We keep getting asked by technical colleges and machine builders' showrooms for a small six-axis robot arm with an electric two-finger gripper, ready to run on its own operator cabinet. I'd like us to build it, about 1,000 a year. It has to carry 5 kg at the tool face, gripper included, with the load's centre up to 120 mm beyond that face. It should reach at least 650 mm from the base axis to the tool face, measured level, and swing through at least 300° at the base. Every axis should manage 300°/s, and it should come back to a taught point within ±0.05 mm. The demo parts weigh up to 1.25 kg and are 65 to 70 mm wide. It runs all day in dry rooms, so continuous ratings count.

A few things are fixed. The servo amplifiers stay in our separate controller: 200 V three-phase to the motors, 24 V for brakes. The tool face is ISO 9409-1-31.5-4-M5. Customers will also move the arm onto existing machine beds, which have four M8 threads on a 160 mm square and two 6 mm dowels, 184 mm apart, in a line 66 mm ahead of the square's centre. The cabinet is only the top section. It sits on a stand with four M12 holes at 400 x 300 mm and must stay inside 800 x 600 mm in plan with everything that sticks out. Keep the arm under 40 kg and the lot under 90 kg.

Someone at the front or at the side must be able to stop it, on two channels, and no axis may sink when the power goes. The teacher needs to be able to lock it. Please also bring 24 V signals (1 A) and 4 bar air up the arm close to the tool, for people who fit something else.

# The design

**What the load does to each axis**

The hardest hold is the arm stretched out level. I budget 6.5 kg for the upper arm, 5 for the elbow, 3.5 for the forearm and 1.5 for the wrist, all to be weighed.

The chain is 75 mm from base axis to shoulder axis, 270 mm of upper arm, a 90 mm rise at the elbow, 295 mm of forearm and 80 mm to the flange. Level reach is 75 + 270 + √(90² + 295²) + 80 = 733 mm.

- J2: 9.81 × (6.5×0.135 + 5×0.27 + 3.5×0.45 + 1.5×0.60 + 5×0.778) = 84 N m.
- J3: 9.81 × (3.5×0.18 + 1.5×0.33 + 5×0.508) = 36 N m.
- J4 and J5: the payload alone gives 5 × 9.81 × 0.20 = 9.8 N m.

**Where the axes go**

| Choice | Taken | Alternative, and why it loses |
|---|---|---|
| Shoulder | 75 mm ahead of J1 | On the J1 axis, the upper arm grows to 345 mm and J2 must hold 98 N m |
| Elbow | J4 line 90 mm above J3 | With crossing axes, the 104 mm J4 motor behind its gear lands in the J3 drum |
| Upper arm | On one side | A fork needs second bearings and closes the drum ends I need for access |
| J6 motor | In the forearm | In line ahead of J5 it adds 104 mm of lever: 5 × 9.81 × 0.304 = 15 N m at J5 |
| Reducers | Strain-wave | A planetary with 3 arcmin of play moves the flange 0.64 mm at 733 mm |
| J1 to J3 cabling | Through hollow drives | Solid motors put the harness outside, wrapping round a 340° base swing |

**Drives against need**

Output is motor torque × ratio × 0.7 to 0.75, or the gear's rating where that is lower.

| Axis | Motor and gear | Need | Continuous / peak, N m |
|---|---|---|---|
| J1 | 400 W, size 32, 80:1 | acceleration | 76 / 228 |
| J2 | 600 W, size 32, 80:1 | 84 | 114 / 342 |
| J3 | 200 W, size 25, 100:1 | 36 | 48 / 144 |
| J4 | 80 W, belt 1.6:1, size 17, 50:1 | 10 | 14 / 42 |
| J5 | 80 W, size 14, 80:1 | 10.1 | 10 / 30 |
| J6 | 80 W, size 11, 50:1 | load on axis | 3.5 / 8.3 |

J2 sets the motor choice. A 400 W motor at 80:1 gives 76 N m, too little. At 100:1 it would hold, but 300°/s then means 5,000 rpm, and a greased size 32 gear allows 4,800. So J2 gets 600 W at 80:1 and 4,000 rpm. Its larger rotor fits the same Ø88 housing.

At full stretch J1 turns 5×0.853² + 1.5×0.675² + 3.5×0.525² + 5×0.345² + 6.5×0.21² = 6.2 kg m² of payload and links. 228 N m brings that to 300°/s in about 0.14 s, before the drive's own inertia is added.

J5 is the tight one. The J6 gear and flange add 0.3 N m to the payload's 9.8, just over the 10 N m rating. A size 17 gear needs an Ø80 bore in an Ø85 barrel, leaving about 2.5 mm of wall instead of 7.5. Size 14 falls short, so J5 must get size 17 in a barrel of about Ø95 (80 + 2 × 7.5), which at 80:1 gives 14 N m as at J4. The wider fork, a larger bore in its far cheek to let the gear in, and the added weight have to be worked out.

**Hollow modules for J1 to J3**

Each rotor shaft has a Ø19 bore and runs in two 6805 bearings: the front one locates it, the rear one floats on a wave spring. A Ø17 sleeve, pressed into the link opposite the motor, guards the harness from the spinning shaft. Its tail turns in an acetal guide. The harness fills 57% of its Ø15 bore at J1.

Twelve M5 screws join the J2 gear to the upper arm, with 11 mm of thread in the casting. At 5 kN each and 0.15 friction they carry 12 × 5,000 × 0.15 × 0.066 = 594 N m against 342.

**Wrist and forearm**

The J5 and J6 motors lie across the forearm, head to tail, with 1:1 belts to the wrist. J6 passes through a hollow trunnion on the J5 axis to a mitre pair. The pair's play is divided by 50 in the gear behind it. The price is that the J6 motor also turns whenever J5 moves.

That leaves no cable way through the wrist, so the gripper cable runs outside, tied at cabinet, upper arm and elbow, with a slack coil at the hand.

**End stops**

J1 has one Ø12 pin with a urethane collar, met by a rib 11 mm wide. Together they take only about 18° from the full turn. Peak torque puts 228 / 0.0885 = 2,580 N on the pin, or 213 MPa if it acts at the 14 mm tip. J2 and J3 use steel dogs against rubber buffers. J4 and J6 have software limits only.

J5 stops on an M6 screw of class 10.9 steel, which yields near 900 MPa. At 30 N m it sees 1,000 N about 5 mm from the cheek, near 490 MPa, and a stainless screw usually yields at 450 MPa. The larger gear's 42 N m will bring 490 × 42 / 30 = 690 MPa. The screw's thread in the cast cheek is still to be checked, so the stop may be approached only at limited current.

**A cabinet the arm cannot tip or bend**

J2's peak acts on the top. A 2 mm panel would see 171 N m over 220 × 2²/6 mm³, about 1,170 MPa. A 17 mm load plate of the same width sees 16 MPa. Four pads on it stand 0.5 mm through the top panel and are faced after welding, so the foot sits metal to metal.

Even at the full 90 kg the whole resists tipping sideways with only 90 × 9.81 × 0.227 = 200 N m, less than 342. The four M12 anchors are therefore required, and so are bolts from the stand to the floor.

**Materials and processes at 1,000 a year**

| Pieces | Material | Process and what it asks |
|---|---|---|
| Base, shoulder, upper arm, elbow housing, forearm, wrist | A356, T6 | Sand casting with cores, then milling; draft mostly 1.3 to 2°, 2.5 mm stock, walls mostly 5.5 mm |
| Five covers | ABS | Injection moulding; 2.5 mm walls, rounded boss roots |
| Motor housings, end bells, sleeves, trunnion, bearing holder, adapter disc | 6061-T6 | Turning |
| Gear cap, adapter plate, fingers | 6061-T6 | Milling |
| Rotor and wrist shafts, stop pin, tool flange | 42CrMo4 | Turning; bearing seats and pin ground |
| Stop dogs | 42CrMo4 | Laser cutting, milling |
| Sleeve guides | Acetal | Turning |
| Junction board | FR4 | Etched, parts placed |
| J2 and J3 buffers | NBR | Cut from sheet |
| Brackets, motor plates, connector panel | DC01 | Laser cutting, zinc plating |
| Lids, oval, desk and switch plates | 5052-H32 | Laser cutting, painting |
| Cabinet frame | S235 | Sawn tube and cut plate, welded |
| Cabinet panels | DC01; top S355 | Laser cutting; front and rear bent |

Casting suits the closed, cored shapes; milling them from solid would turn most of each block into chips.

Gears, motors, brakes, encoders, bearings, belts, valves, connectors, switches, safety relay, 24 V supply, gripper and finger pads are bought.

**Lines up the arm**

Motor, encoder, signal and earth leads and one 4 mm air tube pass the centres of J1 to J4. Grommets grip the bundle behind the first three modules, and a loop in the elbow cap takes up J4's twist. The forearm carries a signal socket and five M5 air ports, four switched by two valves and one fed straight through. A cell on the base's junction board keeps the encoders counting with power off.

**Assembly and service**

1. Build each module with its brake and wave generator, then screw it into its link.
2. Build the wrist into the forearm, connect the lines of its signal socket and air ports before its motors go in, bolt the forearm to the elbow housing, then fit the J4 belt and motor.
3. Bolt the J1 gear's outer ring to the shoulder, and those of J2 and J3 to the upper arm. Join the links from the base up, adding encoder and guide at each joint through the open drum end, or at J1 from below.
4. Thread the harness, then close lids and covers.
5. Anchor the cabinet before its top panel goes on. Lift the arm by two M8 threads under the oval plates. They sit below its centre of gravity, so a sling round the upper arm must keep it upright. Set it on the load plate's two dowels, bolt it down, and fit the hand.

A module comes out only after its joint is split. A new J4 belt must be threaded over the unplugged harness.

**Check against the brief**

| Target | Verdict |
|---|---|
| 5 kg, centre 120 mm out | Missed at J5: 10.1 N m against 10 continuous. Keep the centre within about 110 mm for long level holds. J2 to J4 met |
| Reach 650 mm | Met, 733 mm |
| Base swing 300° | Met, 340° |
| 300°/s | Not shown yet. It takes 4,000 rpm at J1, J2, J4 and J5 and 5,000 at J3, but the motors' watts and torques work out at 3,000 rpm. Their makers' curves must show the torque left above that before release. J2 has no reserve. J3 needs 5,500 rpm for its rated 330°/s; test on 200 V |
| Running all day | Level holds lie within the continuous ratings, except at J5. The average torque over a working cycle and the heat in the closed arm have to be worked out, then tested |
| ±0.05 mm | To be tested |
| Parts 1.25 kg, 65 to 70 mm | Width met, 54 to 74 mm. Static hold met: even bare fingers give 140 N × 0.2 = 28 N against 12.3 N. At 300°/s and full stretch the part, held 170 mm beyond the flange, pulls outward with 1.25 × 5.24² × 0.903 = 31 N, more than bare fingers hold. So each finger has a 2 mm rubber pad; at a friction of 0.5 that gives 140 × 0.5 = 70 N. Fast moves to be tested |
| Arm 40 kg, total 90 kg | To be weighed: 35 and 87.2 kg estimated, with 1.2 kg for the hand and 51 kg for the cabinet. Its frame and panels alone work out near 47 kg; supply, relay, switches, screws and cables add about 4. That leaves only 2.8 kg below 90, and the larger J5 gear will take some of it |
| 800 × 600 mm | Met, about 701 × 500 mm over supply handle, keys and screws. The controller's plugs and cables aren't in the model; they must turn within the 213 mm left behind the rear sockets' panel |
| Flange, bed and stand patterns | Met: four M5 on Ø31.5; foot holes on a 160 mm square, with dowels 184 mm apart and 66 mm ahead; anchor holes at 400 × 300 mm |
| Stops, key lock | Missed at the drives. Front and side buttons each open both relay channels, and the key switch is fitted, but the relay drops a single main contactor in the controller, so only one channel reaches the drives. The controller needs a second contactor in series. Both buttons lie within the arm's reach, so the arm also needs a fence with an interlocked gate. A stop at the front and one at the side, the key switch, the reset and the desk's buttons must be outside it. The fence's size, and the mounting and wiring of these controls, have to be worked out |
| No sinking | J2 and J3 met on ratings: the brakes hold 1.5 × 80 = 120 N m against 84, and 150 against 36. J4 and J5 need 10.1 / 80 = 0.13 N m from their motors' brakes; to be tested |
| Signals and air | Met at the forearm, 173 to 195 mm behind the tool face with the wrist straight: 1 A through 2 A sockets, and a 4 mm tube for the 4 bar |

Weak spots, all still open:

- The gripper lets go without power. A falling part can hurt someone, so one that stays closed must replace it, within the same 5 kg. The adapter plate, fingers and cable that suit it have to be worked out.
- The controller must keep links apart near full J3 fold with J4 turned, and beyond J5 −117° with J6 turned. These blocked zones have to be set and proven.
- A hard backward overrun of J3 can bring a cheek cover into contact. Its buffer must be stiffer or its stop act sooner; which one has to be worked out.
- Full-speed impacts on the stops and the outer cable's flex life need tests.
- The first base castings need X-rays of the column for voids.

For you as the buyer: five changes are still open, and the model that follows doesn't have them. We'll release it only with the fence and the controls outside it, the second contactor, the new gripper, the larger J5 gear and a J3 stop that keeps the cheek cover clear, and once the motors' curves show enough torque at 300°/s.

design.py (build123d, millimetres) builds the pieces and their assembly, and ends with product, the parts list, where each made piece names the folder of its shop programs. Its other words: bodies: what moves as one, the first standing still; joins: how the copies of a body hold; joints: a tree, each at 0 in the pose drawn; couples: gears, screws, belts and cables; cables: drawn only; order: each copy with the way it comes from, and how far; show: about six seconds of the product at work; yearly: how many are made in a year; spec: the ratings, loads, sizes and flows of such a product; drives: what moves each axis; tools: tool points with their payload. Part 1 of 5:

FILE: design.py
import functools
import math
from collections import defaultdict, namedtuple
from types import SimpleNamespace

from build123d import *


# ================================================================ Sizes

# ---- Axes and pose
TABLE = 240  # height of the cabinet's top bay
J2_AHEAD, J2_HEIGHT, UPPER_ARM, J4_OFFSET, FOREARM, FLANGE = 75, 335, 270, 90, 295, 80
POSE = {"J1": 1, "J2": 10, "J3": 132, "J4": 3.5, "J5": 37, "J6": -1.5}  # all at 0, the arm points straight up
TRAVEL = {"J1": (-170, 170), "J2": (-100, 135), "J3": (-119, 166), "J4": (-190, 190), "J5": (-120, 120), "J6": (-360, 360)}

# ---- Shop sizes
WALL, SHELL, STOCK, SEAM = 5.5, 2.5, 2.5, 0.7  # cast wall, moulded wall, machining stock, gap round covers
PRINT = 22  # how far a core reaches out of its casting
SLOPE = math.tan(math.radians(2))  # draft
LEAD = 0.5  # lead-in chamfer
BREAK, RIM_BREAK = 0.25, 0.4  # on cut edges that a hand meets; on the castings' rims
INSIDE_ROUND = SHELL / 2  # inside corners of the mouldings
PLAY, TIGHT, PRESS, BOND = 0.04, 0.006, 0.03, 0.1  # on the diameter: pilots, bearing journals (k5) and seats (M6), pressed hubs, bonded seats
PITCH = {3: 0.5, 4: 0.7, 5: 0.8, 6: 1, 8: 1.25}
CLEAR = {3: 3.4, 4: 4.5, 5: 5.5, 6: 6.6, 8: 9}
CAP_HEAD = {3: (5.5, 2.5), 4: (7, 3), 5: (8.5, 4), 6: (10, 5), 8: (13, 6)}  # ISO 4762: head, key
BUTTON_HEAD = {3: (5.7, 1.65, 2), 4: (7.6, 2.2, 2.5), 6: (10.5, 3.3, 4), 8: (14, 4.4, 5)}  # ISO 7380: head, height, key
Bearing = namedtuple("Bearing", "bore outside width split")
B684, B688, B6805, B6807 = Bearing(4, 9, 4, 5.6), Bearing(8, 16, 5, 10.6), Bearing(25, 37, 7, 28.8), Bearing(35, 47, 7, 39.4)

# ---- Strain-wave gears, hat type. z runs from the circular spline's face to the output face
Gear = namedtuple("Gear", "size outside spline cup length ring outer_pcd inner_pcd outer_count inner_count screw")
GEAR_32 = Gear(32, 142, 110, 82, 42, 24, 132, 100, 12, 16, 5)
GEAR_25 = Gear(25, 110, 85, 63, 34, 22, 102, 77, 12, 16, 4)
GEAR_17 = Gear(17, 80, 60, 44, 32, 18, 74, 54, 12, 8, 3)
GEAR_14 = Gear(14, 70, 50, 36, 23.5, 15, 64, 44, 8, 8, 3)
WAVE_AT, WAVE_WIDTH, SMALL_WAVE_WIDTH = 2, 12, 8

# ---- Drive modules of J1, J2 and J3, on the same z as their gears
Module = namedtuple("Module", "gear watts housing stator air_gap ear ring_screw seat_screw")
LARGE = Module(GEAR_32, 400, 88, 76, 46, 52, 35, 25)
STRONG = LARGE._replace(watts=600, air_gap=56)  # for J2: half as much rotor volume again, in the same housing
SMALL = Module(GEAR_25, 200, 69, 56, 37, 43.5, 30, 25)
MODULE_FLANGE, SEAT_WALL, PILOT_RIM = 8, 10, 3
MODULE_DOWEL, DOWEL_STUB, MODULE_SINK = 4, 6, 3.5  # the dowel stands out of the flange into the link and into the gear
DIAMOND_LAND, DIAMOND_WIDTH = 1, 3  # of the dowel's head, in the gear
FRONT_BEARING, WEB, STATOR_AT, STATOR_LENGTH, ROTOR_AT, ROTOR_LENGTH = -7, -18, -19, 42, -25, 30
REAR_BEARING, HOUSING_END, BELL_END, BRAKE_END = -63, -66, -74, -94
LEAD_NOTCH, LEAD_INSET = 7, 2  # the phase leads' way through the end bell; how far inside the stator's rim they leave it
SnapRing = namedtuple("SnapRing", "groove rim thickness")
BORE_RING, SHAFT_RING, GROOVE_PLAY = SnapRing(38.2, 33.6, 1.5), SnapRing(24, 27, 1.2), 0.1  # SB 37 and SW 25
RING_AT, SHAFT_REAR, SHAFT_FRONT = -95, -101, 48
SHAFT_BORE, SHAFT_END, SHAFT_HUB, SHAFT_FLATS, SHAFT_BODY, SHAFT_COLLAR = 19, 22, 24, 22.6, 28, 31
WAVE_FLATS = SHAFT_FLATS - 0.3  # the wave generator seats on the pressed round; its flats stand clear, and back the press up
BEARING_LIP, PRELOAD_GAP = 32, 1.5
MOTOR_SEAL, OUTPUT_SEAL = (25, 35, 5), (22, 30, 4)  # shaft, seat, width
SEAL_FLOOR, SLEEVE_FLOOR, HUB_END, SLEEVE_REAR = 47, 58, 60, -106
SLEEVE, SLEEVE_BORE, SLEEVE_SEAT, SLEEVE_SPIGOT = 17, 15, 16.8, 10
CORD, GROOVE_WIDTH, GROOVE_DEPTH = 1.5, 2, 1.15
BRAKE, BRAKE_PCD, BRAKE_FIRST_SCREW = 56, 48, -30
BRACKET_SHEET, EAR, GROMMET_HOLE, PLUG_ANGLE, POWER_THREAD, PLUG_THREAD = 1.5, 11.5, 18, 120, 16, 12
BRACKET_EARTH, BUNDLE = (-35, 0), 13.4  # the earth stud; the harness's diameter
ENCODER, ENCODER_HEIGHT, ENCODER_HOLE, ENCODER_RING, ENCODER_PLUG = 58, 8, 22, 34, (32, 240)  # the plug's radius and angle
ENCODER_END = BRAKE_END - BRACKET_SHEET - ENCODER_HEIGHT
GUIDE_END = ENCODER_END - 5.5
EAR_ANGLE = {"J1": 0, "J2": -60, "J3": 70}  # where the harness passes each module
J1_GEAR, J2_GEAR, J3_GEAR = 175, -58, -54  # the circular splines' faces: z in the base, y in the drums

# ---- End stops of J1, J2, J3 and J5
OVERRUN = 0.5  # degrees from the software limit to the buffer
STOP_PIN, STOP_PIN_RADIUS, STOP_PIN_SEAT, STOP_PIN_HEIGHT, STOP_COLLAR = 12, 88.5, 28, 14, 17  # J1: in the base
STOP_BOSS, STOP_RIB = 26, 11  # J1: widths of the pin's boss, and of the rib under the turntable that meets it
DOG_FLANGE, DOG_SCREWS, DOG_NOSE, DOG_GAP = 5, 4, 10, 1  # J2 and J3: the nose's half angle; the running gap all round
BUFFER_ANGLE, RACE_CORNER = 8, 5
J5_STOP_RADIUS, J5_STOP_SCREW, J5_BUFFER = 30, 6, (16, 10)

# ---- Base
FOOT, FOOT_CORNER, FOOT_EDGE, FOOT_RIDGE, FOOT_SEAT = 200, 22, 15, 19, 14
BOLT_SQUARE, BOLT_HOLE, FOOT_WASHER, RELIEF_WIDTH, RELIEF_DEPTH = 160, 12, 4, 90, 2
SEAT_CUTTER, SEAT_CUTTER_PITCH = 86, (184, 217)
BASE_DOWELS, DOWEL_SEAT = [(-66, -92), (-66, 92)], 11
COLUMN, TURNTABLE, BASE_TOP, BASE_BLEND = 98, 106, 202, 6
BOX_HALF, BOX_END, BOX_LOW, BOX_HIGH = 62, 133, 5, 122
PANEL_SHEET, PANEL_MID = 3, 63.5
PANEL_SCREWS = [(y, PANEL_MID + z) for y in (-53, 53) for z in (-49, 49)]
MAIN_SOCKET, USER_SOCKET, AIR_PORTS = (-20, 93), (30, 66), [(30, 106), (44, 90)]  # (y, z) on the panel
MAIN_FLANGE, MAIN_PITCH, MAIN_HOLE, USER_FLANGE, USER_PITCH, USER_HOLE = 46, 36, 36, 28, 21, 16
BOARD, BOARD_SPACER = 1.6, 8
JUNCTION_BOARD, JUNCTION_AT, JUNCTION_PITCH = (88, 42), 34, (80, 28)
EARTH_STUD, CELL_AT, CELL_PEGS = (-40, 58), -11, (46.5, 12)

# ---- Shoulder. Rows: z, front, rear, near side, far side, fullness
SHOULDER_FOOT = 204
NECK = [(196, -105, 107, -106, 106, 2), (239, -105, 107, -106, 106, 2), (252, -108, 105, -101, 103, 2.05),
        (261, -113, 96, -86, 92, 2.2), (273, -117, 86, -68, 78, 2.55), (290, -118, 70, -60, 68, 2.85),
        (312, -116, 49, -56, 62, 3), (345, -105, 13, -50, 52, 3), (372, -95, -22, -44, 44, 3)]
# The two halves of the J1 zero mark, on the turntable and on the base. Rows: z, reach, half width
INDEX_RIB, INDEX_TAB = [(199, 116, 4), (217, 116, 4), (250, 103, 3)], [(187, 102, 3), (198, 116, 4), (BASE_TOP + STOCK, 116, 4)]
SEAM_FACE = 240  # the diameter within which the two sides of the J1 seam are faced
Drum = namedtuple("Drum", "mouth mouth_radius lid lid_radius screw_radius first_screw blend")
J2_DRUM = Drum(-76, 75.5, 98, 69.5, 63.5, 30, 20)
J3_DRUM = Drum(-68, 68.5, 81, 62, 57, 40, 14)
LID_SHEET, LUG, HUB_CLEARANCE = 3, 11, 192
OVAL, OVAL_AT, OVAL_FACE, OVAL_PITCH, OVAL_SHEET = (48, 25), (20, 227), 106.5, 30, 2
EYEBOLT, EYEBOLT_DEPTH, EYEBOLT_BOSS = 8, 14, 18  # for DIN 580 eyebolts, under the oval plates

# ---- Upper arm. Rows: y at J2, y at J3, radius at J2, radius at J3, front of the waist, rear of the waist, drop of the upper centre
ARM_PARTING, ARM_INSIDE, ARM_J2_FACE, ARM_J3_FACE = -90, -81, -77, -69
ARM = [(-64, -64, 79, 67.3, -52, 15, 0), (-80, -80, 79.6, 67.8, -57, 20, 0), (ARM_PARTING, ARM_PARTING, 80, 68.2, -60.5, 35.5, 0),
       (-108, -108, 79.2, 64.5, -60, 35, 0.5), (-127, -127, 77.5, 58.5, -59.5, 34.4, 1.5),
       (-145, -143, 74, 52, -58.8, 33.6, 3), (-160, -150.5, 68, 48, -57.8, 31.5, 3), (-169, -154.5, 61.5, 44, -56, 28.5, 3),
       (-173, -156, 56, 38.5, -53, 24, 3)]
ARM_CREASES = (0, 2, 4, 8)  # rows at which the skin has an edge
# The two levels of the dish in the outer face: y, radius at J2, centre's x, front and rear of the waist, slope of the rim
ARM_DISHES = [(-167, 46, -3, -50, 18, 1.5), (-165.5, 19, -29, -49.5, -12, 3)]
DISH_BLEND = 10  # between the two levels' rims, under the lower cover
Cover = namedtuple("Cover", "seam arc beyond screws")
UPPER_COVER = Cover(-142, ((-68, 258), (-6, 202), (62, 250)), 350, ((-41, 228), (23, 215), (5, 309)))
LOWER_COVER = Cover(-157, ((-80, 8), (-16, 83), (74, 45)), -95, ((-43.5, 59), (25, 73)))
WELL, WELL_FLOOR = 8.5, 3
ARM_BOSSES, BOSS = [(-61, -158, 218), (49, -143, 204)], 18
BOSS_ROOTS = [((-128, 16, 26), (-141, 2, 22)), ((ARM_PARTING - 0.1, -2, 24),)]  # y, shift along x, diameter
ARM_FLOOR, ARM_POST, ARM_EARTH = -111, (0, 52), (0, -32)  # spot faces on the J2 hub's plate
ARM_PADS, PAD = [(2, 173), (0, 114)], (34, 26)

# ---- Elbow housing. Rows: x, half width, bottom, shoulder crease, top, lower corner radius
ELBOW_FRONT, ELBOW_REAR, ELBOW_WALL = -102, 60, 4.5
ELBOW = [(-108, 51.5, 43, 130, 144, 8), (-25, 53, 45, 127, 145.5, 9), (66, 53, 53.5, 121.5, 138.5, 12)]
CAP = [(ELBOW_REAR, 52.6, 53.4, 121.6, 138.8, 12), (85, 50.5, 57, 116, 133, 13), (99, 44, 64, 110, 124, 14), (107, 31, 76, 102, 113, 12)]
CAP_SCREWS, CAP_LUGS = [(26, 119), (37, 80)], [(0, 1), (1, 0)]  # (y, z), and the way to the wall
CAP_LUG_DEPTH = 13
ELBOW_PAD, ELBOW_PAD_AT, ELBOW_PAD_TOP, ELBOW_PAD_PITCH = (26, 60), 0, 147, 24
J4_PILOT, J4_SHAFT, J4_SEAT_WALL = 45, 24, 8
J4_SPACER, J4_CENTRES, J4_SLEEVE = 22, 27.4, (-29.5, 44)
J4_SPACER_ANGLES, J4_TENSION = (67.5, 112.5, 247.5, 292.5), 3
BUSH_LENGTH, BUSH_LIP, LINER_BORE, J4_GRIP_AT = 8, 2, 14, 47.4  # at the two ends of the J4 sleeve
TWIST_LOOP = (80, 32, 103)  # where the harness turns back, inside the cap

# ---- Forearm
FORE_REAR, FORE_MID, NOSE = -105, -180, 46
FORE_REAR_HALF, FORE_MID_HALF, FORE_SIDE, FORK, FORK_ROOT, FORK_CORNER = 49.5, 51.5, 40, 33.5, -217, 24
BAY, BAY_HALF, PORT_ROOF = (-206, -119), 45, (-177, 41)  # the motors' room
CHEEK = [(FORE_SIDE, 0.4), (46, 1.2), (50.5, 4.5), (54.5, 11), (56.5, 17)]  # y, inset from the outline
CHEEK_SCREWS = [(-336.5, 0), (-237, 43.5), (-237, -43.5), (-112, 43.5), (-112, -43.5)]
CHEEK_SEAT, CHEEK_WELL = 47, 6.6
J5_MOTOR, J6_MOTOR = (-152, 22), (-175, -22)  # (x, z), under the bulges
BULGE, NEAR_BULGE, FAR_BULGE = (66, 44), (-145, 83), (-175, 68)  # size of the top; its x and height
BULGE_ROOT = (1.5, 3)  # fillets outside and inside
TOOL_PANEL, TOOL_SOCKET = 51, (-182, 17)
TOOL_ELBOWS, TOOL_PLUGS = [(-180, -20), (-200, -3)], [(-200, -18), (-189, -9), (-202, 9)]
FORE_HOLES = [(-112, -19), (-112, 19)]
FORE_EARTH = (-112.5, 28)  # (x, z), under the near cover

# ---- Servomotors, belts and valves of J4, J5 and J6
SERVO, SERVO_LENGTH, SERVO_TAIL, SERVO_PILOT, SERVO_PCD, SERVO_SHAFT = 38, 104, 24, 30, 45, 8
SERVO_PLUGS, PLUG_HEIGHT = (48, 70), 5  # power and encoder plug, from the flange
SHAFT_FLAT, MOTOR_SHEET, PLATE_SCREWS, PLATE_ROW, TENSION = 0.6, 2, (37, -60), 9, 2
BELT_PITCH, BELT_WIDTH, BELT_BACK, PULLEY_WIDTH, PULLEY_AT = 2, 6, 1, 9, 4.5
SMALL_TEETH, LARGE_TEETH, SET_SCREW = 30, 48, 4
VALVES, VALVES_AT, VALVE_PITCH = (26, 22, 66), (-38, 6), 16

# ---- Wrist, about its centre
BARREL, WRIST_HALF, WRIST_NECK, NECK_END = 43, 32.5, 32, -53
J5_FACE, POCKET_FLOOR, CAP_SPIGOT, CAP_INSIDE, CAP_OUTSIDE = 14, -8, 72, 34, 44
CAP_SCREW_RADIUS, CAP_SCREW_ANGLES = 42, (-58, -34, 34, 58)
MITRE_MODULE, MITRE_TEETH, MITRE_FACE, MITRE_BORE, MITRE_HUB, MITRE_SCREW = 0.8, 20, 3.7, 5, 12, 13.3
INNER_SEAT, OUTER_SEAT, CHAMBER = 17, 42, 19  # the mitre shafts' bearings, from the centre
TRUNNION_PCD, HOLDER, HOLDER_FLANGE, HOLDER_PCD = 26.5, 21, 5, 30
MITRE_SHIM, BEARING_FLOAT, J6_SPIGOT_END, J6_DOWEL, J6_DOWEL_AT = 0.2, 0.3, -43, 3, (8, 45)
J6_SPIGOT, J6_RING, J6_RING_END, J6_PCD, J6_FACE, J6_OUTPUT_PCD = 42, 65, -71, 49, -68, 13
FLANGE_PILOT, FLANGE_RECESS, FLANGE_PCD, FLANGE_DOWEL = 40, 20, 31.5, 5  # ISO 9409-1-31.5-4-M5

# ---- Hand, about the wrist centre
DISC, DISC_TOP, DISC_END, ADAPTER, ADAPTER_END = 64, -77, -96, (64, 68), -108
ADAPTER_SCREWS = [(x, y) for x in (-24, 24) for y in (-10, 10)]
GRIPPER_SCREWS = [(x, y) for x in (-9, 9) for y in (-20, 20)]
GRIPPER_DOWELS = [(0, -24), (0, 24)]
GRIPPER, GRIPPER_SPLIT, GRIPPER_END, GRIPPER_LID, GRIPPER_PLUG = (35, 72), -173, -207, 8, -124
JAW, JAW_TOP, JAW_END, STROKE = 16, -192, -210, 10
RACK, PINION = 5, 7
FINGER, FINGER_IN, FINGER_GRIP, FINGER_OUT, FINGER_STEP, FINGER_END = 10, 11, 39, 52, -228, -272
FINGER_SCREWS, FINGER_PAD = (17, 30), (2, 36)  # the rubber pad's thickness and length

# ---- Cabinet; z = 0 is its top
FRONT, REAR, HALF, SHEET = -286, 277, 227, 2
BOW, BOW_HALF, NOTCH, NOTCH_HALF = 69, 189, 232, 130
TUBE, TUBE_WALL, FLOOR_PLATE, LOAD_PLATE = 45, 4, 6, (220, 17)
LOAD_PAD, LOAD_PAD_CORNER, LOAD_PAD_TOP = (50, 95, 97), 19, 0.5  # inner edges, outer x and y; they stand through the top panel
LOAD_FIXTURE = (160, 280)  # the holes that hold the load plate on the mill
RIVET_NUT, PANEL_HOLE, ANCHORS, ANCHOR_HOLE = (11, 16), 10, (400, 300), 13.5
MIDDLE, RAIL_Y, RAIL_Z = (FRONT + REAR) / 2, HALF - SHEET - TUBE / 2, -SHEET - TUBE / 2
RAIL_LENGTH, CROSS_LENGTH, POST_LENGTH = REAR - FRONT - 2 * SHEET, 2 * RAIL_Y - TUBE, TABLE - SHEET - TUBE - FLOOR_PLATE
POST_X = (RAIL_LENGTH - TUBE) / 2
RAIL_SCREWS, POST_SCREWS, SKIRT_SCREW = (-232, 0, 232), (-67, -136, -218), -202
END_SCREWS = [(RAIL_Y, POST_SCREWS[0]), (-RAIL_Y, POST_SCREWS[1]), (RAIL_Y, POST_SCREWS[2]), (-RAIL_Y, POST_SCREWS[2])]
PANEL_TOP, PANEL_FOOT = -SHEET - 0.5, 1 - TABLE
CABLE_HOLE, CABLE_HOLE_CORNER, CABLE_HOLE_AT = 46, 4, (205, 141)
DESK, DESK_AT, WINDOW, WINDOW_AT, OVERLAY = (95, 182), -238.5, (55, 68), -240.5, 1
DESK_STOP, AMBER, RED, GREEN = (-214.5, 57), (-264, 57), (-238.5, -57), (-210, -57)
SIDE_PLATE, SIDE_PLATE_AT, KEY_SWITCH, RESET, SIDE_STOP = (150, 87), (105, -96), (141, -98), (107, -98), (62, -98)
SMALL_SWITCH, LARGE_SWITCH = 16, 22  # IEC 60947-5-1 mounting holes
SUPPLY, SUPPLY_TOP = (94, 230, 148), 58
SUPPLY_SCREWS = [(y, z) for y in (-90, 90) for z in (-25, -70)]
REAR_MAIN, REAR_USER, REAR_AIR, RELAY_AT, RELAY_PITCH = (20, -170), (-60, -170), (90, -190), (0, -90), 84
REAR_FLANGE, REAR_PITCH, REAR_HOLE, BACKSHELL = 44.5, 35, 38.5, 45  # MIL-DTL-5015 shell 24
REAR_FUSE, REAR_EARTH, REAR_TIE, FLOOR_EARTH = (-50, -120), (-10, -208), (120.5, -45), (170, -40)

UP, DOWN, NEAR, FAR, AHEAD, BACK = Vector(0, 0, 1), Vector(0, 0, -1), Vector(0, -1, 0), Vector(0, 1, 0), Vector(-1, 0, 0), Vector(1, 0, 0)
J1_SEAT = Plane((0, 0, J1_GEAR), BACK, UP)  # in the base
J2_SEAT = Plane((-J2_AHEAD, J2_GEAR, J2_HEIGHT), BACK, NEAR)  # in the shoulder
J3_SEAT = Plane((0, J3_GEAR, 0), BACK, NEAR)  # in the elbow housing
J4_SEAT = Plane((FORE_REAR + GEAR_17.length, 0, J4_OFFSET), NEAR, AHEAD)  # in the elbow housing; x points to the motor
J5_SEAT = Plane((0, J5_FACE + GEAR_14.length, 0), BACK, NEAR)  # about the wrist centre
J2_HUB = Plane((0, J2_GEAR, 0), BACK, NEAR)  # in the upper arm
J3_HUB = Plane((0, J3_GEAR, UPPER_ARM), BACK, NEAR)  # in the upper arm
J4_HUB = Plane((FORE_REAR + GEAR_17.length, 0, 0), NEAR, AHEAD)  # in the forearm


# ================================================================ Sketches, solids and machined features

CUTS, FEATURES = [], {}


def piece(make):
    """Builds a piece once, and keeps the table of its machined features."""
    @functools.cache
    @functools.wraps(make)
    def built(*sizes):
        CUTS.clear()
        part = make(*sizes)
        FEATURES[id(part)] = list(CUTS)
        return part
    return built


def features(part):
    return FEATURES[id(part)]


def polar(radius, angle, centre=(0, 0)):
    return centre[0] + radius * math.cos(math.radians(angle)), centre[1] + radius * math.sin(math.radians(angle))


def level(z):
    """The plane at that height; a sketch on it has (x, y)."""
    return Plane.XY.offset(z)


def side(y):
    """The plane at that y; a sketch on it has (x, z)."""
    return Plane.XZ.offset(-y)


def across(x):
    """The plane at that x; a sketch on it has (y, z)."""
    return Plane.YZ.offset(x)


def on(plane, points=((0, 0),)):
    return [plane.from_local_coords((*p, 0)) for p in points]


def circle(pcd, count, start=None):
    """A bolt circle; unless told otherwise it straddles the x axis."""
    return [polar(pcd / 2, (180 / count if start is None else start) + 360 * k / count) for k in range(count)]


def square(width, height=None, centre=(0, 0), radius=0):
    corners = [(centre[0] + a * width / 2, centre[1] + b * (height or width) / 2) for a, b in ((1, 1), (-1, 1), (-1, -1), (1, -1))]
    return [(*c, radius) for c in corners] if radius else corners


def outline(corners, plane=Plane.XY):
    """A face through corners (u, v) or (u, v, radius)."""
    with BuildSketch() as sketch:
        Polygon(*[c[:2] for c in corners], align=None)
        for u, v, *radius in corners:
            if radius and radius[0]:
                fillet(sketch.vertices().sort_by_distance((u, v, 0))[0], radius[0])
    return plane * sketch.sketch.face()


def stadium(length, width, centre, plane):
    with BuildSketch() as sketch:
        with Locations(tuple(centre)):
            SlotOverall(max(length, width), min(length, width), rotation=90 * (width > length))
    return plane * sketch.sketch.face()


def ellipse(length, width, centre, plane):
    with BuildSketch() as sketch:
        with Locations(centre):
            Ellipse(length / 2, width / 2)
    return plane * sketch.sketch.face()


def prism(corners, plane, start, end, mode=Mode.ADD):
    """An outline extruded between two planes of one family (level, side or across)."""
    step = plane(end).origin - plane(start).origin
    return extrude(outline(corners, plane(start)), step.length, dir=step.normalized(), mode=mode)


def spun(profile, plane=Plane.XY, mode=Mode.ADD):
    """A profile of (radius, z) or (radius, z, corner radius), revolved about the plane's normal."""
    return revolve(outline(profile, Plane(plane.origin, plane.x_dir, -plane.y_dir)), Axis(plane.origin, plane.z_dir), mode=mode)


def rod(diameter, start, end, plane=Plane.XY, bore=0, mode=Mode.ADD):
    return spun([(bore / 2, start), (diameter / 2, start), (diameter / 2, end), (bore / 2, end)], plane, mode)


def hexagon(flats, start, end, mode=Mode.ADD):
    return prism(circle(flats / math.cos(math.pi / 6), 6, 0), level, start, end, mode)


def pegs(profile, way, points, mode=Mode.SUBTRACT):
    """One revolved profile at each point, with its z along way."""
    tool = Solid.revolve(outline(profile, Plane.XZ), 360, Axis.Z)
    add([Plane(p, z_dir=way).location * tool for p in points], mode=mode)


def posts(way, points, diameter, start, end, mode=Mode.ADD):
    """Drafted bosses or pins: that diameter at end, and wider toward start."""
    pegs([(0, start), (diameter / 2 + SLOPE * abs(end - start), start), (diameter / 2, end), (0, end)], way, points, mode)


def turned(profile):
    """A lathe profile of (diameter, z) or (diameter, z, chamfer)."""
    corners, points = [Vector(p[0] / 2, p[1]) for p in profile], []
    for k, (corner, given) in enumerate(zip(corners, profile)):
        sides = (corners[k - 1], corners[(k + 1) % len(corners)])
        points += [corner + (s - corner).normalized() * given[2] for s in sides] if len(given) > 2 else [corner]
    CUTS.append(SimpleNamespace(kind="turned", profile=[(p.X, p.Y) for p in points]))
    spun(CUTS[-1].profile)


def noted(kind, way, points, **sizes):
    CUTS.append(SimpleNamespace(kind=kind, way=Vector(way), points=[Vector(p) for p in points], **sizes))


def drill_point(diameter, angle=140):
    return diameter / 2 / math.tan(math.radians(angle / 2))


def drilled(way, points, diameter, depth, through=True):
    tip = 0 if through else drill_point(diameter)
    pegs([(0, 0), (diameter / 2, 0), (diameter / 2, -depth), (0, -depth - tip)], way, points)
    noted("drilled", way, points, d=diameter, depth=depth, through=through)


def tapped(way, points, thread, depth, through=False):
    core, deep = thread - PITCH[thread], depth + 2 * PITCH[thread]
    end = [(0, -depth)] if through else [(core / 2, -depth), (core / 2, -deep), (0, -deep - drill_point(core))]
    pegs([(0, 0), (thread / 2, 0), (thread / 2, -depth), *end], way, points)
    noted("drilled", way, points, d=core, depth=depth if through else deep, through=through)
    noted("tapped", way, points, d=thread, depth=depth, through=through)


def reamed(way, points, diameter, depth, through=False, angle=140, beyond=1):
    core, deep = diameter - 0.2, depth + beyond
    end = [(0, -depth)] if through else [(core / 2, -depth), (core / 2, -deep), (0, -deep - drill_point(core, angle))]
    pegs([(0, 0), (diameter / 2, 0), (diameter / 2, -depth), *end], way, points)
    noted("drilled", way, points, d=core, depth=depth if through else deep, through=through)
    noted("reamed", way, points, d=diameter, depth=depth, through=through)


def bored(way, points, diameter, depth, fit=False, through=False):
    """A flat-bottomed bore; a fit is H7 and has a lead-in."""
    r = diameter / 2
    pegs([(0, 0), *([(r + LEAD, 0), (r, -LEAD)] if fit else [(r, 0)]), (r, -depth), (0, -depth)], way, points)
    noted("bored", way, points, d=diameter, depth=depth, fit=fit, through=through, island=0)


def faced(way, points, diameter, height=2 * STOCK, island=0):
    """Clears what stands above the points, within that diameter and outside the island."""
    pegs([(island / 2, 0), (diameter / 2, 0), (diameter / 2, height), (island / 2, height)], way, points)
    noted("bored", way, [Vector(p) + way * height for p in points], d=diameter, depth=height, fit=False, through=False, island=island)


def back_faced(way, points, diameter, height, cutter):
    """A face that looks away from the spindle, cut by a disc."""
    pegs([(0, 0), (diameter / 2, 0), (diameter / 2, -height), (0, -height)], way, points)
    noted("back faced", way, points, d=diameter, depth=height, cutter=cutter)


def milled(way, face, height):
    """Clears what stands above a flat outline."""
    extrude(face, height, dir=way, mode=Mode.SUBTRACT)
    noted("milled", way, [face.center() + way * height], face=face, depth=height)


def sector(inside, outside, start, end, plane=Plane.XY, corners=(0, 0)):
    """Part of a ring between two angles; corners: the radii at the two ends of its outer arc."""
    with BuildSketch() as sketch:
        with BuildLine():
            arcs = [ThreePointArc(*[polar(r, a) for a in (start, (start + end) / 2, end)]) for r in (inside, outside)]
            for at in (0, 1):
                Line(*[a @ at for a in arcs])
        make_face()
        for angle, radius in zip((start, end), corners):
            if radius:
                fillet(sketch.vertices().sort_by_distance((*polar(outside, angle), 0))[0], radius)
    return plane * sketch.sketch.face()


def arc_milled(floor, inside, outside, start, end, height):
    """Clears a sector above that plane; it is open toward its centre."""
    extrude(sector(inside - 1, outside, start, end, floor, (RACE_CORNER, RACE_CORNER)), height, dir=floor.z_dir, mode=Mode.SUBTRACT)
    noted("arc", floor.z_dir, on(floor.offset(height)), plane=floor, inside=inside, outside=outside, start=start, end=end, depth=height, d=2 * RACE_CORNER)


def even(rows, count):
    """Rows at even steps, on curves that pass through the given ones and never overshoot them."""
    steps = [math.hypot(b[0] - a[0], max(abs(v - u) for u, v in zip(a[1:], b[1:]))) for a, b in zip(rows, rows[1:])]
    rates = [[(v - u) / h for u, v in zip(a, b)] for a, b, h in zip(rows, rows[1:], steps)]
    slopes = [rates[0], *([2 * p * q / (p + q) if p * q > 0 else 0 for p, q in zip(a, b)] for a, b in zip(rates, rates[1:])), rates[-1]]
    out = []
    for i in range(count):
        s, k = i * sum(steps) / (count - 1), 0
        while k < len(steps) - 1 and s > steps[k]:
            s, k = s - steps[k], k + 1
        t, h = s / steps[k], steps[k]
        out.append([(1 + 2 * t) * (1 - t) ** 2 * a + t * (1 - t) ** 2 * h * p + t * t * (3 - 2 * t) * b + t * t * (t - 1) * h * q
                    for a, b, p, q in zip(rows[k], rows[k + 1], slopes[k], slopes[k + 1])])
    return out


def inward(profile, wall):
    """For each (place, half width) of a body that closes toward its end: how far back and how far in its inner skin lies."""
    near = [(profile[max(k - 1, 0)], profile[min(k + 1, len(profile) - 1)]) for k in range(len(profile))]
    angles = [math.atan2(a[1] - b[1], abs(b[0] - a[0])) for a, b in near]
    end = wall, wall * (1 - math.sin(angles[-1])) / math.cos(angles[-1])
    return [(wall * math.sin(a), wall * math.cos(a)) for a in angles[:-1]] + [end]


def meeting_edges(whole, first, second):
    return [e for e in whole.edges() if all(s.shell().distance_to(e @ 0.4) < 0.01 for s in (second, first))]


def blended(first, second, radius):
    """Two solids as one, with a fillet where they meet."""
    whole = first + second
    return whole.fillet(radius, meeting_edges(whole, first, second))


def face_rim(casting, plane):
    """The outer edges of the face that is cut in that plane, the longest last."""
    faces = [f for f in casting.faces().filter_by(plane) if abs(plane.to_local_coords(f.center()).Z) < 0.01]
    return max((f.outer_wire() for f in faces), key=lambda w: w.length).edges().sort_by(SortBy.LENGTH)


def break_rims(casting, *planes, drum=None):
    for plane in planes:
        chamfer(face_rim(casting, plane), RIM_BREAK)
    for y in (drum.mouth, drum.lid) if drum else ():
        chamfer(face_rim(casting, side(y))[-1], RIM_BREAK)


def bossed_room(skin, way, screws, diameter, height):
    """The room under a moulded cover, less its screw bosses, whose roots are rounded."""
    with BuildPart() as bosses:
        posts(way, screws, diameter, -height, 1)
    with BuildPart() as room:
        add(skin)
        for boss in bosses.solids():
            add(boss, mode=Mode.SUBTRACT)
            add(room.solids().sort_by(SortBy.VOLUME)[-1], mode=Mode.REPLACE)  # a boss in a corner fills it
            fillet([e for e in meeting_edges(room, skin, boss) if (screws[0] - e @ 0.5).dot(way) > 0.01], INSIDE_ROUND)
    return room.part


def drafted_block(x0, x1, z0, z1, half, radius=4, mode=Mode.ADD):
    """A block that tapers both ways from a parting at y = 0."""
    centre = ((x0 + x1) / 2, (z0 + z1) / 2)
    grown = [(y, 2 * SLOPE * (half - abs(y))) for y in (-half, 0, half)]
    loft([outline(square(x1 - x0 + g, z1 - z0 + g, centre, radius + g / 2), side(y)) for y, g in grown], ruled=True, mode=mode)


# ================================================================ Seats that the castings share

SEAT_BACK = -MODULE_FLANGE - SEAT_WALL


def spline_screws(gear):
    return circle(gear.inner_pcd, gear.inner_count)


def module_dowel(gear):
    return [(gear.inner_pcd / 2, 0)]


def module_screws(gear):
    """They hold a module in its link until the gear is bolted on."""
    return circle(gear.inner_pcd + 1, 2, 90)


def race_radii(gear):
    """The ring round a module's flange in which the stop dog runs."""
    return gear.spline / 2 + 3, gear.outside / 2 + 2


def lug_height(gear):
    """From the seat to just under the heads of the dog's screws."""
    return MODULE_FLANGE + gear.length - gear.ring - DOG_FLANGE - gear.screw - DOG_GAP


def stop_lug(joint):
    """The middle and the half angle of the cast lug that fills what dog and buffers leave of the ring."""
    low, high = TRAVEL[joint]
    middle = {"J2": 180 + (low + high) / 2, "J3": 270 - (low + high) / 2}[joint]
    return middle, 180 - (high - low) / 2 - DOG_NOSE - OVERRUN - BUFFER_ANGLE


def module_seat(joint, seat, module):
    """In the fixed link: the module's pilot bore, dowel hole and bolt circle"""
    gear, way = module.gear, seat.z_dir
    floor = Plane(seat.offset(-MODULE_FLANGE).location * Rot(0, 0, EAR_ANGLE[joint]))
    bored(way, on(floor), module.housing, SEAT_WALL + STOCK, fit=True, through=True)
    back_faced(way, on(seat.offset(SEAT_BACK)), gear.spline + 2, 2 * STOCK, 50)
    drilled(way, on(floor, spline_screws(gear)), CLEAR[gear.screw], SEAT_WALL)
    reamed(way, on(floor, module_dowel(gear)), MODULE_DOWEL, DOWEL_STUB + 0.5)
    tapped(way, on(floor, module_screws(gear)), 3, SEAT_WALL, through=True)


def gear_room(joint, seat, gear, mouth):
    """In a drum: room for gear and module, and the dog's race, which leaves the stop lug standing"""
    (inside, outside), (middle, half), height = race_radii(gear), stop_lug(joint), lug_height(gear)
    floor = seat.offset(-MODULE_FLANGE)
    bored(seat.z_dir, on(seat.offset(mouth)), 2 * outside, mouth + MODULE_FLANGE - height)
    bored(seat.z_dir, on(floor.offset(height)), 2 * inside, height)
    arc_milled(floor, inside, outside, middle + half, middle + 360 - half, height)


def groove_diameter(gear):
    return gear.cup + 4.5


def seal_groove(way, face, gear):
    """For the O-ring on a face of the gear, squeezed by 23%."""
    faced(way, [face.origin - way * GROOVE_DEPTH], groove_diameter(gear) + GROOVE_WIDTH, GROOVE_DEPTH, island=groove_diameter(gear) - GROOVE_WIDTH)


def output_hub(hub, gear, mouth, plate):
    """In the moving link: the outer ring's pilot and threads, and the seats of the seals and the cable sleeve"""
    way, floor = -hub.z_dir, hub.offset(gear.length)
    bored(way, on(hub.offset(mouth)), gear.outside, gear.length - mouth, fit=True)
    seal_groove(way, floor, gear)
    bored(way, on(floor), OUTPUT_SEAL[1], SEAL_FLOOR - gear.length, fit=True)
    bored(way, on(hub.offset(SEAL_FLOOR)), SHAFT_HUB, 2)
    bored(way, on(hub.offset(SEAL_FLOOR + 2)), SLEEVE_SEAT, SLEEVE_FLOOR - SEAL_FLOOR - 2, fit=True)
    bored(way, on(hub.offset(SLEEVE_FLOOR)), SLEEVE_BORE, HUB_END - SLEEVE_FLOOR, through=True)
    tapped(way, on(floor, circle(gear.outer_pcd, gear.outer_count)), gear.screw, plate, through=True)


def hub_metal(hub, gear, plate, radius):
    """Keeps a core out of an output hub's plate and middle boss."""
    top = gear.length + plate
    spun([(0, 0), (radius, 0), (radius, top, 3), (21, top, 3), (16, HUB_END, 3), (0, HUB_END)], hub, Mode.SUBTRACT)


def lug_outline(screw, out, width, plane, reach=50):
    """A tongue from a screw out to the wall."""
    return stadium(width + reach * abs(out[0]), width + reach * abs(out[1]), [c + reach / 2 * o for c, o in zip(screw, out)], plane)


def drum_radius(drum, y):
    return drum.mouth_radius + (drum.lid_radius - drum.mouth_radius) * (y - drum.mouth) / (drum.lid - drum.mouth)


def drum_axis(seat):
    return Plane((seat.origin.X, 0, seat.origin.Z), AHEAD + UP * (1 if seat.origin.Z else -1), FAR)


def lid_screws(drum):
    return circle(2 * drum.screw_radius, 6, drum.first_screw)


def drum_core(joint, drum, seat, module):
    """The drum's inside, from a print at its mouth to a print at its lid, with the stop lug and six lugs for the lid's screws."""
    front, back = seat.origin.Y + MODULE_FLANGE - STOCK, seat.origin.Y - SEAT_BACK + STOCK
    (inside, outside), (middle, half) = race_radii(module.gear), stop_lug(joint)
    room, bore, more = outside - STOCK, module.housing / 2 - STOCK, math.degrees(STOCK / inside)
    start, end = drum.mouth - STOCK - PRINT, drum.lid + STOCK + PRINT
    with BuildPart() as core:
        spun([(0, start), (room, start), (room, front, 3), (bore, front), (bore, back), (drum_radius(drum, back) - WALL, back, 4),
              (drum_radius(drum, end) - WALL, end), (0, end)], drum_axis(seat))
        stop = sector(inside - STOCK, outside, middle - half - more, middle + half + more, seat.offset(-MODULE_FLANGE))
        extrude(stop, lug_height(module.gear) + STOCK, dir=seat.z_dir, mode=Mode.SUBTRACT)
        for k in range(6):
            angle, centre = drum.first_screw + 60 * k, (seat.origin.X, seat.origin.Z)
            lug = [(*polar(drum.screw_radius - LUG / 2, angle + a, centre), 3) for a in (-4, 4)]
            prism(lug + [polar(drum.lid_radius, angle + a, centre) for a in (9, -9)], side, drum.lid - 13, drum.lid + STOCK, Mode.SUBTRACT)
    return core.part


def drum_faces(joint, drum, seat, module, clearance):
    centre = (seat.origin.X, seat.origin.Z)
    faced(NEAR, on(side(drum.mouth), [centre]), clearance)
    gear_room(joint, seat, module.gear, seat.origin.Y - drum.mouth)
    module_seat(joint, seat, module)
    faced(FAR, on(side(drum.lid), [centre]), 2 * drum.lid_radius + 4)
    tapped(FAR, on(side(drum.lid), [(centre[0] + x, centre[1] + z) for x, z in lid_screws(drum)]), 3, 8.5)


# ================================================================ Base

def index_mark(rows):
    loft([outline([(-x, -y), (-x, y), (-96, y + 5), (-96, -y - 5)], level(z)) for z, x, y in rows], ruled=True)


def box_outline(y, inset):
    """The connector box from the side; its roof falls toward the rear."""
    end = BOX_END + STOCK - inset
    return outline([(60, BOX_LOW + inset), (end, BOX_LOW + inset), (end, BOX_HIGH + 1 - inset), (60, BOX_HIGH + 16 - inset)], side(y))


@functools.cache
def base_body():
    half = FOOT / 2
    edge, low = half * (1 - SLOPE / 1.5), 4 * FOOT_EDGE - 3 * FOOT_RIDGE
    with BuildPart() as column:
        spun([(0, -30), (COLUMN, -30), (COLUMN, 158, 120), (TURNTABLE, 193, 12), (TURNTABLE, BASE_TOP + STOCK), (0, BASE_TOP + STOCK)],
             Plane((0, 0, 0), AHEAD, UP))
    with BuildPart() as slab:
        with BuildSketch(across(0)):
            with BuildLine():
                crown = SagittaArc((-FOOT, low), (FOOT, low), FOOT_RIDGE - low)
                Polyline(crown @ 1, (FOOT, -40), (-FOOT, -40), crown @ 0)
            make_face()
        extrude(amount=FOOT, both=True)
    with BuildPart() as box:
        loft([box_outline(y, SLOPE * abs(y) * 0.7 - 1) for y in (-BOX_HALF, 0, BOX_HALF)], ruled=True)
        fillet([e for e in box.edges() if abs(e.center().Y) > BOX_HALF - 1 and 70 < e.center().X < 120], 6)
    with BuildPart() as body:
        add(blended(column.part.solid(), slab.part.solid(), BASE_BLEND))
        with BuildSketch(level(-45)):
            Rectangle(3 * FOOT, 3 * FOOT)
            add(outline([(s * x, s * y, r) for s in (1, -1) for x, y, r in ((half, 0, 0), (edge, half, FOOT_CORNER), (-edge, half, FOOT_CORNER))]), mode=Mode.SUBTRACT)
        extrude(amount=80, mode=Mode.SUBTRACT)
        add(box.part)
        fillet([e for e in body.edges() if e.center().X > 60 and e.center().Z > 30 and abs(math.hypot((e @ 0.4).X, (e @ 0.4).Y) - COLUMN) < 0.01], BASE_BLEND - 2)
        index_mark(INDEX_TAB)
        split(bisect_by=level(-STOCK))
    return body.part


@functools.cache
def base_core():
    floor, back, bore = J1_GEAR - MODULE_FLANGE + STOCK, J1_GEAR + SEAT_BACK - STOCK, LARGE.housing / 2 - STOCK
    inside, top = COLUMN - WALL, BASE_TOP + STOCK + PRINT
    y, low, high, lug = BOX_HALF - WALL, BOX_LOW + WALL, BOX_HIGH - WALL, 9
    window = [(y - lug, low, 2), (y - lug, low + lug, 4), (y, low + lug, 2), (y, high - lug, 2), (y - lug, high - lug, 4), (y - lug, high, 2)]
    with BuildPart() as core:
        spun([(0, -PRINT), (inside, -PRINT), (inside, floor - 8, 5), (76, floor - 8, 5), (70, back, 3), (bore, back), (bore, floor),
              (inside + 2, floor, 4), (TURNTABLE - WALL, 195), (TURNTABLE - WALL, top), (0, top)])
        boss = stadium(2 * STOP_BOSS, STOP_BOSS, (-STOP_PIN_RADIUS - STOP_BOSS / 2, 0), level(floor))
        extrude(boss, BASE_TOP + STOCK - floor, mode=Mode.SUBTRACT)
        prism(window + [(-a, b, r) for a, b, r in window[::-1]], across, 50, BOX_END + PRINT)
        sections = [(x, high + rise) for x, rise in ((60, 15), (BOX_END - 14, 4))]  # behind the lugs, it follows the sloping roof
        loft([outline(square(2 * y + 1, roof - low + 0.5, (0, (roof + low - 0.5) / 2), 3), across(x)) for x, roof in sections])
    return core.part


@piece
def make_base():
    with BuildPart() as base:
        add(base_body())
        add(base_core(), mode=Mode.SUBTRACT)
        milled(DOWN, outline(square(FOOT + 20)), 2 * STOCK)
        for size in ((FOOT + 40, RELIEF_WIDTH), (RELIEF_WIDTH, FOOT + 40)):
            milled(DOWN, outline(square(*size), level(RELIEF_DEPTH)), RELIEF_DEPTH)
        back_faced(DOWN, on(level(FOOT_SEAT), square(*SEAT_CUTTER_PITCH)), SEAT_CUTTER, 4 * STOCK, SEAT_CUTTER)
        drilled(DOWN, on(level(0), square(BOLT_SQUARE)), BOLT_HOLE, FOOT_SEAT)
        reamed(DOWN, on(level(0), BASE_DOWELS), 6, FOOT_EDGE + 1, through=True)
        faced(UP, on(level(BASE_TOP)), SEAM_FACE)
        bored(UP, on(J1_SEAT), 2 * race_radii(GEAR_32)[1], MODULE_FLANGE)
        module_seat("J1", J1_SEAT, LARGE)
        reamed(UP, [(-STOP_PIN_RADIUS, 0, BASE_TOP)], STOP_PIN, STOP_PIN_SEAT)
        milled(BACK, outline(square(2 * BOX_HALF + 10, 135, (0, PANEL_MID)), across(BOX_END)), 7)
        tapped(BACK, on(across(BOX_END), PANEL_SCREWS), 4, 9)
        break_rims(base, level(BASE_TOP), across(BOX_END))
        fillet([e for pad in base.faces().group_by(Axis.Z)[0] for e in pad.outer_wire().edges()], BREAK)
    return base.part


# ================================================================ Shoulder

def neck_section(z, front, rear, near, far, fullness):
    x, half, edges = (front + rear) / 2, (rear - front) / 2, []
    for reach in (far, near):
        spokes = [polar(1, 15 * k) for k in range(13)]
        radii = [(abs(c) ** fullness + abs(s) ** fullness) ** (-1 / fullness) for c, s in spokes]
        points = [Vector(x + half * r * c, reach * r * s, z) for r, (c, s) in zip(radii, spokes)]
        edges.append(Edge.make_spline(points, [Vector(0, w * reach * math.pi / 12, 0) for w in (1, -1)], parameters=list(range(13)), scale=False))
    return Face(Wire(edges))


def neck(wall=0):
    """The turntable, flowing up into the drum."""
    shifts = inward([(r[0], (r[2] - r[3] + r[4]) / 3) for r in NECK], wall)
    rows = [(z - down, front + wall, rear - d, near + d, far - d, n) for (z, front, rear, near, far, n), (down, d) in zip(NECK, shifts)]
    with BuildPart() as body:
        loft([neck_section(*r) for r in even(rows, 20)])
    return body.part.solid()


def drum_body(drum, seat, start):
    with BuildPart() as body:
        spun([(0, start), (drum_radius(drum, start), start), (drum_radius(drum, drum.lid + STOCK), drum.lid + STOCK), (0, drum.lid + STOCK)], drum_axis(seat))
    return body.part.solid()


def oval_screws():
    return [(OVAL_AT[0] + s * OVAL_PITCH / 2, OVAL_AT[1]) for s in (-1, 1)]


@functools.cache
def shoulder_body():
    axis, mouth = drum_axis(J2_SEAT), J2_DRUM.mouth - STOCK
    with BuildPart() as body:
        add(blended(neck(), drum_body(J2_DRUM, J2_SEAT, -140), J2_DRUM.blend))
        spun([(0, -50), (71, -50), (80.5, -72, 6), (80.5, mouth - 5), (0, mouth - 5)], axis)  # flare toward the upper arm
        spun([(0, mouth), (HUB_CLEARANCE / 2 - 1, mouth), (HUB_CLEARANCE / 2 + 3, -150), (0, -150)], axis, Mode.SUBTRACT)
        for s in (-1, 1):
            loft([ellipse(OVAL[0] + g, OVAL[1] + g, OVAL_AT, side(s * y)) for y, g in ((92, 7), (OVAL_FACE + 1.5, 1.5))])
        index_mark(INDEX_RIB)
        split(bisect_by=level(SHOULDER_FOOT - STOCK))
    return body.part


HUB_PLATE = 12


def eyebolt_bosses():
    """Keeps a core out of the metal round the lifting threads."""
    for way in (NEAR, FAR):
        posts(-way, on(side(way.Y * OVAL_FACE), [OVAL_AT]), EYEBOLT_BOSS, 0, EYEBOLT_DEPTH + 7, Mode.SUBTRACT)

@functools.cache
def shoulder_cores():
    """The room inside neck and drum, and the hollow underside."""
    face, axis = J1_GEAR + GEAR_32.length, drum_axis(J2_SEAT)
    pilot, low, rim = GEAR_32.outside / 2, SHOULDER_FOOT - STOCK, TURNTABLE - WALL - 1
    with BuildPart() as room:
        add(neck(WALL))
        hub_metal(J1_SEAT, GEAR_32, HUB_PLATE, 120)
        spun([(0, J2_GEAR - SEAT_BACK + STOCK), (79, J2_GEAR - SEAT_BACK + STOCK, 4), (79, J2_DRUM.mouth + WALL, 4),
              (99, J2_DRUM.mouth + WALL, 4), (99, -130), (0, -130)], axis, Mode.SUBTRACT)
        eyebolt_bosses()
        add(drum_core("J2", J2_DRUM, J2_SEAT, LARGE))
    with BuildPart() as under:
        spun([(0, face - STOCK), (pilot - STOCK, face - STOCK, 3), (pilot - STOCK, low), (pilot + 6, low), (pilot + 7, face + 5, 4),
              (rim, face + 5, 4), (rim, low - PRINT), (0, low - PRINT)])
        prism(square(TURNTABLE - pilot, STOP_RIB, ((TURNTABLE + pilot) / 2, 0)), level, low, face + HUB_PLATE, Mode.SUBTRACT)
        eyebolt_bosses()
    return room.part, under.part


@piece
def make_shoulder():
    with BuildPart() as shoulder:
        add(shoulder_body())
        add(shoulder_cores(), mode=Mode.SUBTRACT)
        faced(DOWN, on(level(SHOULDER_FOOT)), SEAM_FACE)
        output_hub(J1_SEAT, GEAR_32, SHOULDER_FOOT - J1_GEAR, HUB_PLATE)
        drum_faces("J2", J2_DRUM, J2_SEAT, LARGE, HUB_CLEARANCE - 8)
        for way in (NEAR, FAR):
            pad = side(way.Y * OVAL_FACE)
            faced(way, on(pad, [OVAL_AT]), OVAL[0] + 8, 3)
            tapped(way, on(pad, oval_screws()), 4, 7.5)
            tapped(way, on(pad, [OVAL_AT]), EYEBOLT, EYEBOLT_DEPTH)
            drilled(way, on(pad, [(OVAL_AT[0] - 16, SHOULDER_FOOT + 5.5)]), 4, 3.5, through=False)  # seat of the zeroing pin
        break_rims(shoulder, level(SHOULDER_FOOT), drum=J2_DRUM)
    return shoulder.part


@piece
def make_lid(drum):
    with BuildPart() as lid:
        with BuildSketch():
            Circle(drum.lid_radius - SEAM)
            with Locations(lid_screws(drum)):
                Circle(CLEAR[3] / 2, mode=Mode.SUBTRACT)
        extrude(amount=LID_SHEET)
    return lid.part


@piece
def make_oval_plate():
    with BuildPart() as plate:
        with BuildSketch():
            Ellipse(OVAL[0] / 2, OVAL[1] / 2)
            with GridLocations(OVAL_PITCH, 0, 2, 1):
                Circle(CLEAR[4] / 2, mode=Mode.SUBTRACT)
        extrude(amount=OVAL_SHEET)
    return plate.part


# ================================================================ Upper arm

def arm_outline(y, y_top, low, high, front, rear, drop):
    """Two hubs, a nearly straight front and a hollow back."""
    top = polar(drop, 255, (0, UPPER_ARM))
    with BuildSketch() as sketch:
        with BuildLine():
            ThreePointArc(polar(low, 172), (0, -low), polar(low, 22))
            Spline(polar(low, 22), (rear, 160), polar(high, -16, top), tangents=[polar(1, 112), polar(1, 74)])
            ThreePointArc(polar(high, -16, top), polar(high, 90, top), polar(high, 172, top))
            Spline(polar(high, 172, top), (front, 140), polar(low, 172), tangents=[polar(1, 262), polar(1, 262)])
        make_face()
    return Plane((0, y, 0), BACK, (0, -UPPER_ARM, y_top - y)) * sketch.sketch.face()


def dish_outline(y, low, centre, front, rear):
    """Round at J2, and running out toward the elbow."""
    hub, ends = (centre, 0), [(front - 2, UPPER_ARM), (rear - 2, UPPER_ARM)]
    with BuildSketch(side(y)) as sketch:
        with BuildLine():
            ThreePointArc(polar(low, 182, hub), polar(low, 270, hub), polar(low, 12, hub))
            Spline(polar(low, 12, hub), (rear, 160), ends[1], tangents=[polar(1, 102), (0, 1)])
            Line(*ends)
            Spline(ends[0], (front, 140), polar(low, 182, hub), tangents=[(0, -1), polar(1, 272)])
        make_face()
    return sketch.sketch.face()


@functools.cache
def arm_skin(wall=0):
    """The upper arm with its covers; with a wall, the room inside."""
    shifts = inward([((r[0] + r[1]) / 2, (r[2] + r[3] - r[4] + r[5]) / 4) for r in ARM], wall)
    rows = [(y + back, y_top + back, low - d, high - d, front + d, rear - d, drop) for (y, y_top, low, high, front, rear, drop), (back, d) in zip(ARM, shifts)]
    with BuildPart() as skin:
        for a, b in zip(ARM_CREASES, ARM_CREASES[1:]):
            loft([arm_outline(*r) for r in (even(rows[a:b + 1], 9) if b - a > 2 else rows[a:b + 1])])
        for y, low, centre, front, rear, slope in ARM_DISHES:
            steps = [(y + wall - rise, slope * rise + 0.3 * wall) for rise in (0, 13)]
            loft([dish_outline(at, low + g, centre, front - g, rear + g) for at, g in steps], mode=Mode.SUBTRACT)
    return skin.part


def cover_zone(cover, gap=0):
    """All that lies outside a cover's seam; the casting stays a gap away from it."""
    away = math.copysign(gap, cover.arc[1][1] - cover.beyond)
    arc = [(x, z + away) for x, z in cover.arc]
    with BuildPart() as zone:
        with BuildSketch(side(cover.seam + gap)):
            with BuildLine():
                ThreePointArc(*arc)
                Polyline(arc[2], (arc[2][0] + 15, cover.beyond), (arc[0][0] - 15, cover.beyond), arc[0])
            make_face()
        extrude(amount=50, dir=NEAR)
    return zone.part


ARM_HUBS = ((J2_HUB, GEAR_32, ARM_J2_FACE, ARM[2][2], HUB_PLATE), (J3_HUB, GEAR_25, ARM_J3_FACE, ARM[2][3], HUB_PLATE - 2))


@functools.cache
def arm_body():
    with BuildPart() as scoop:
        prism(square(240, 520, (0, UPPER_ARM / 2)), side, ARM_INSIDE, -50)
        for hub, _, face, radius, _ in ARM_HUBS:
            foot, top = hub.origin.Y - ARM_INSIDE, hub.origin.Y - face - STOCK
            spun([(0, foot + 1), (radius + 6, foot + 1), (radius + 0.5, top), (0, top)], hub, Mode.SUBTRACT)
        for centre in ARM_PADS:
            loft([outline(square(PAD[0] + g, PAD[1] + g, centre, 4 + g / 2), side(ARM_INSIDE + h)) for h, g in ((-1, 3), (2, 0))], mode=Mode.SUBTRACT)
    with BuildPart() as body:
        add(arm_skin())
        add(scoop.part, mode=Mode.SUBTRACT)
        for hub, gear, *_ in ARM_HUBS:
            floor, radius = gear.length - STOCK, gear.outside / 2 - STOCK
            spun([(0, 0), (radius + 1, 0), (radius - 1, floor, 3), (0, floor)], hub, Mode.SUBTRACT)
        for (x, y, z), root in zip(ARM_BOSSES, BOSS_ROOTS):
            loft([ellipse(d, d, (x + shift, z), side(at)) for at, shift, d in (*root, (y - STOCK, 0, BOSS))], ruled=True)
    return body.part


@functools.cache
def arm_core():
    with BuildPart() as core:
        add(arm_skin(WALL))
        prism(square(240, 520, (0, UPPER_ARM / 2)), side, ARM_INSIDE - WALL, -50, Mode.SUBTRACT)
        for hub, gear, _, radius, plate in ARM_HUBS:
            hub_metal(hub, gear, plate, radius)
        for cover in (UPPER_COVER, LOWER_COVER):
            add(cover_zone(cover, SEAM))
            for screw in cover.screws:
                add(cover_lug(cover, screw), mode=Mode.SUBTRACT)
    return core.part


def cover_lug(cover, screw):
    """A shelf from the nearest wall, with a pad for the cover's boss"""
    x, z = screw
    out = (0, 1) if z > UPPER_ARM else (math.copysign(1, x), 0)
    with BuildPart() as lug:
        extrude(lug_outline(screw, out, LUG + 2, side(cover.seam + SEAM)), 9, dir=FAR)
        posts(NEAR, on(side(cover.seam), [screw]), LUG - 2, -3, 1.5)
    return lug.part


@piece
def make_upper_arm():
    with BuildPart() as arm:
        add(arm_body())
        add(arm_core(), mode=Mode.SUBTRACT)
        for hub, gear, face, radius, plate in ARM_HUBS:
            mouth = hub.origin.Y - face
            faced(FAR, on(hub.offset(mouth)), 2 * radius + 12)
            output_hub(hub, gear, mouth, plate)
        for cover in (UPPER_COVER, LOWER_COVER):
            faced(NEAR, on(side(cover.seam), cover.screws), LUG - 1, 2)
            tapped(NEAR, on(side(cover.seam), cover.screws), 4, 9 + SEAM, through=True)
        for at, size in ((ARM_POST, 5), (ARM_EARTH, 4)):
            faced(NEAR, on(side(ARM_FLOOR), [at]), BOSS + 1, 2)
            tapped(NEAR, on(side(ARM_FLOOR), [at]), size, 7)
        for boss in ARM_BOSSES:
            faced(NEAR, [boss], BOSS + 1)
            tapped(NEAR, [boss], 5, 10)
        break_rims(arm, side(ARM_J2_FACE), side(ARM_J3_FACE))
    return arm.part


def wells(way, points, diameter, floor, thread):
    """Sunk seats for a cover's screws."""
    posts(-way, points, diameter, -60, -floor, Mode.SUBTRACT)
    posts(-way, points, CLEAR[thread], -floor - 1, 0, Mode.SUBTRACT)


@functools.cache
def arm_cover_forms(cover):
    """The cover's outer skin with its wells, and the room under it."""
    screws = on(side(cover.seam), cover.screws)
    with BuildPart() as outer:
        add(arm_skin())
        wells(NEAR, screws, WELL, WELL_FLOOR, 4)
    with BuildPart() as inner:
        add(arm_skin(SHELL))
        if cover is LOWER_COVER:  # in front and below, the flanks meet the dish's rim in a ridge
            floor, radius, centre, *_ = ARM_DISHES[0]
            x, z = polar(radius + 2 * SHELL, 215, (centre, 0))
            fillet(inner.edges().sort_by_distance((x, floor, z))[0], DISH_BLEND)
            flanks = [e for f in inner.faces() if f.bounding_box().max.Y > cover.seam + WALL for e in f.edges()]
            rim = [e for e in flanks if flanks.count(e) == 1 and (e @ 0.5).Y < cover.seam and (e @ 0.5).Z < cover.arc[1][1]]
            fillet([e for e in rim if (e @ 0.5).X < ARM[-1][5]], INSIDE_ROUND)
    return outer.part, bossed_room(inner.part, FAR, screws, WELL + 3, 40)


@piece
def make_arm_cover(cover):
    outer, room = arm_cover_forms(cover)
    with BuildPart() as shell:
        add(outer)
        add(cover_zone(cover), mode=Mode.INTERSECT)
        add(room, mode=Mode.SUBTRACT)
    return shell.part


# ================================================================ Elbow housing

def elbow_section(x, half, bottom, crease, top, corner, wall=0):
    """Flat flanks, bevelled shoulders and a crowned roof."""
    flank = [(half - wall, bottom + wall, corner - wall), (half - wall, crease - wall / 2, 12 - wall), (0.7 * half - wall / 2, top - 2 - wall, 16 - wall)]
    return outline([(0, bottom - 2 + wall), *flank, (0, top + 0.5 - wall), *[(-y, z, r) for y, z, r in flank[::-1]]], across(x))


def elbow_tube(wall=0):
    with BuildPart() as tube:
        loft([elbow_section(*r, wall) for r in ELBOW])
    return tube.part.solid()
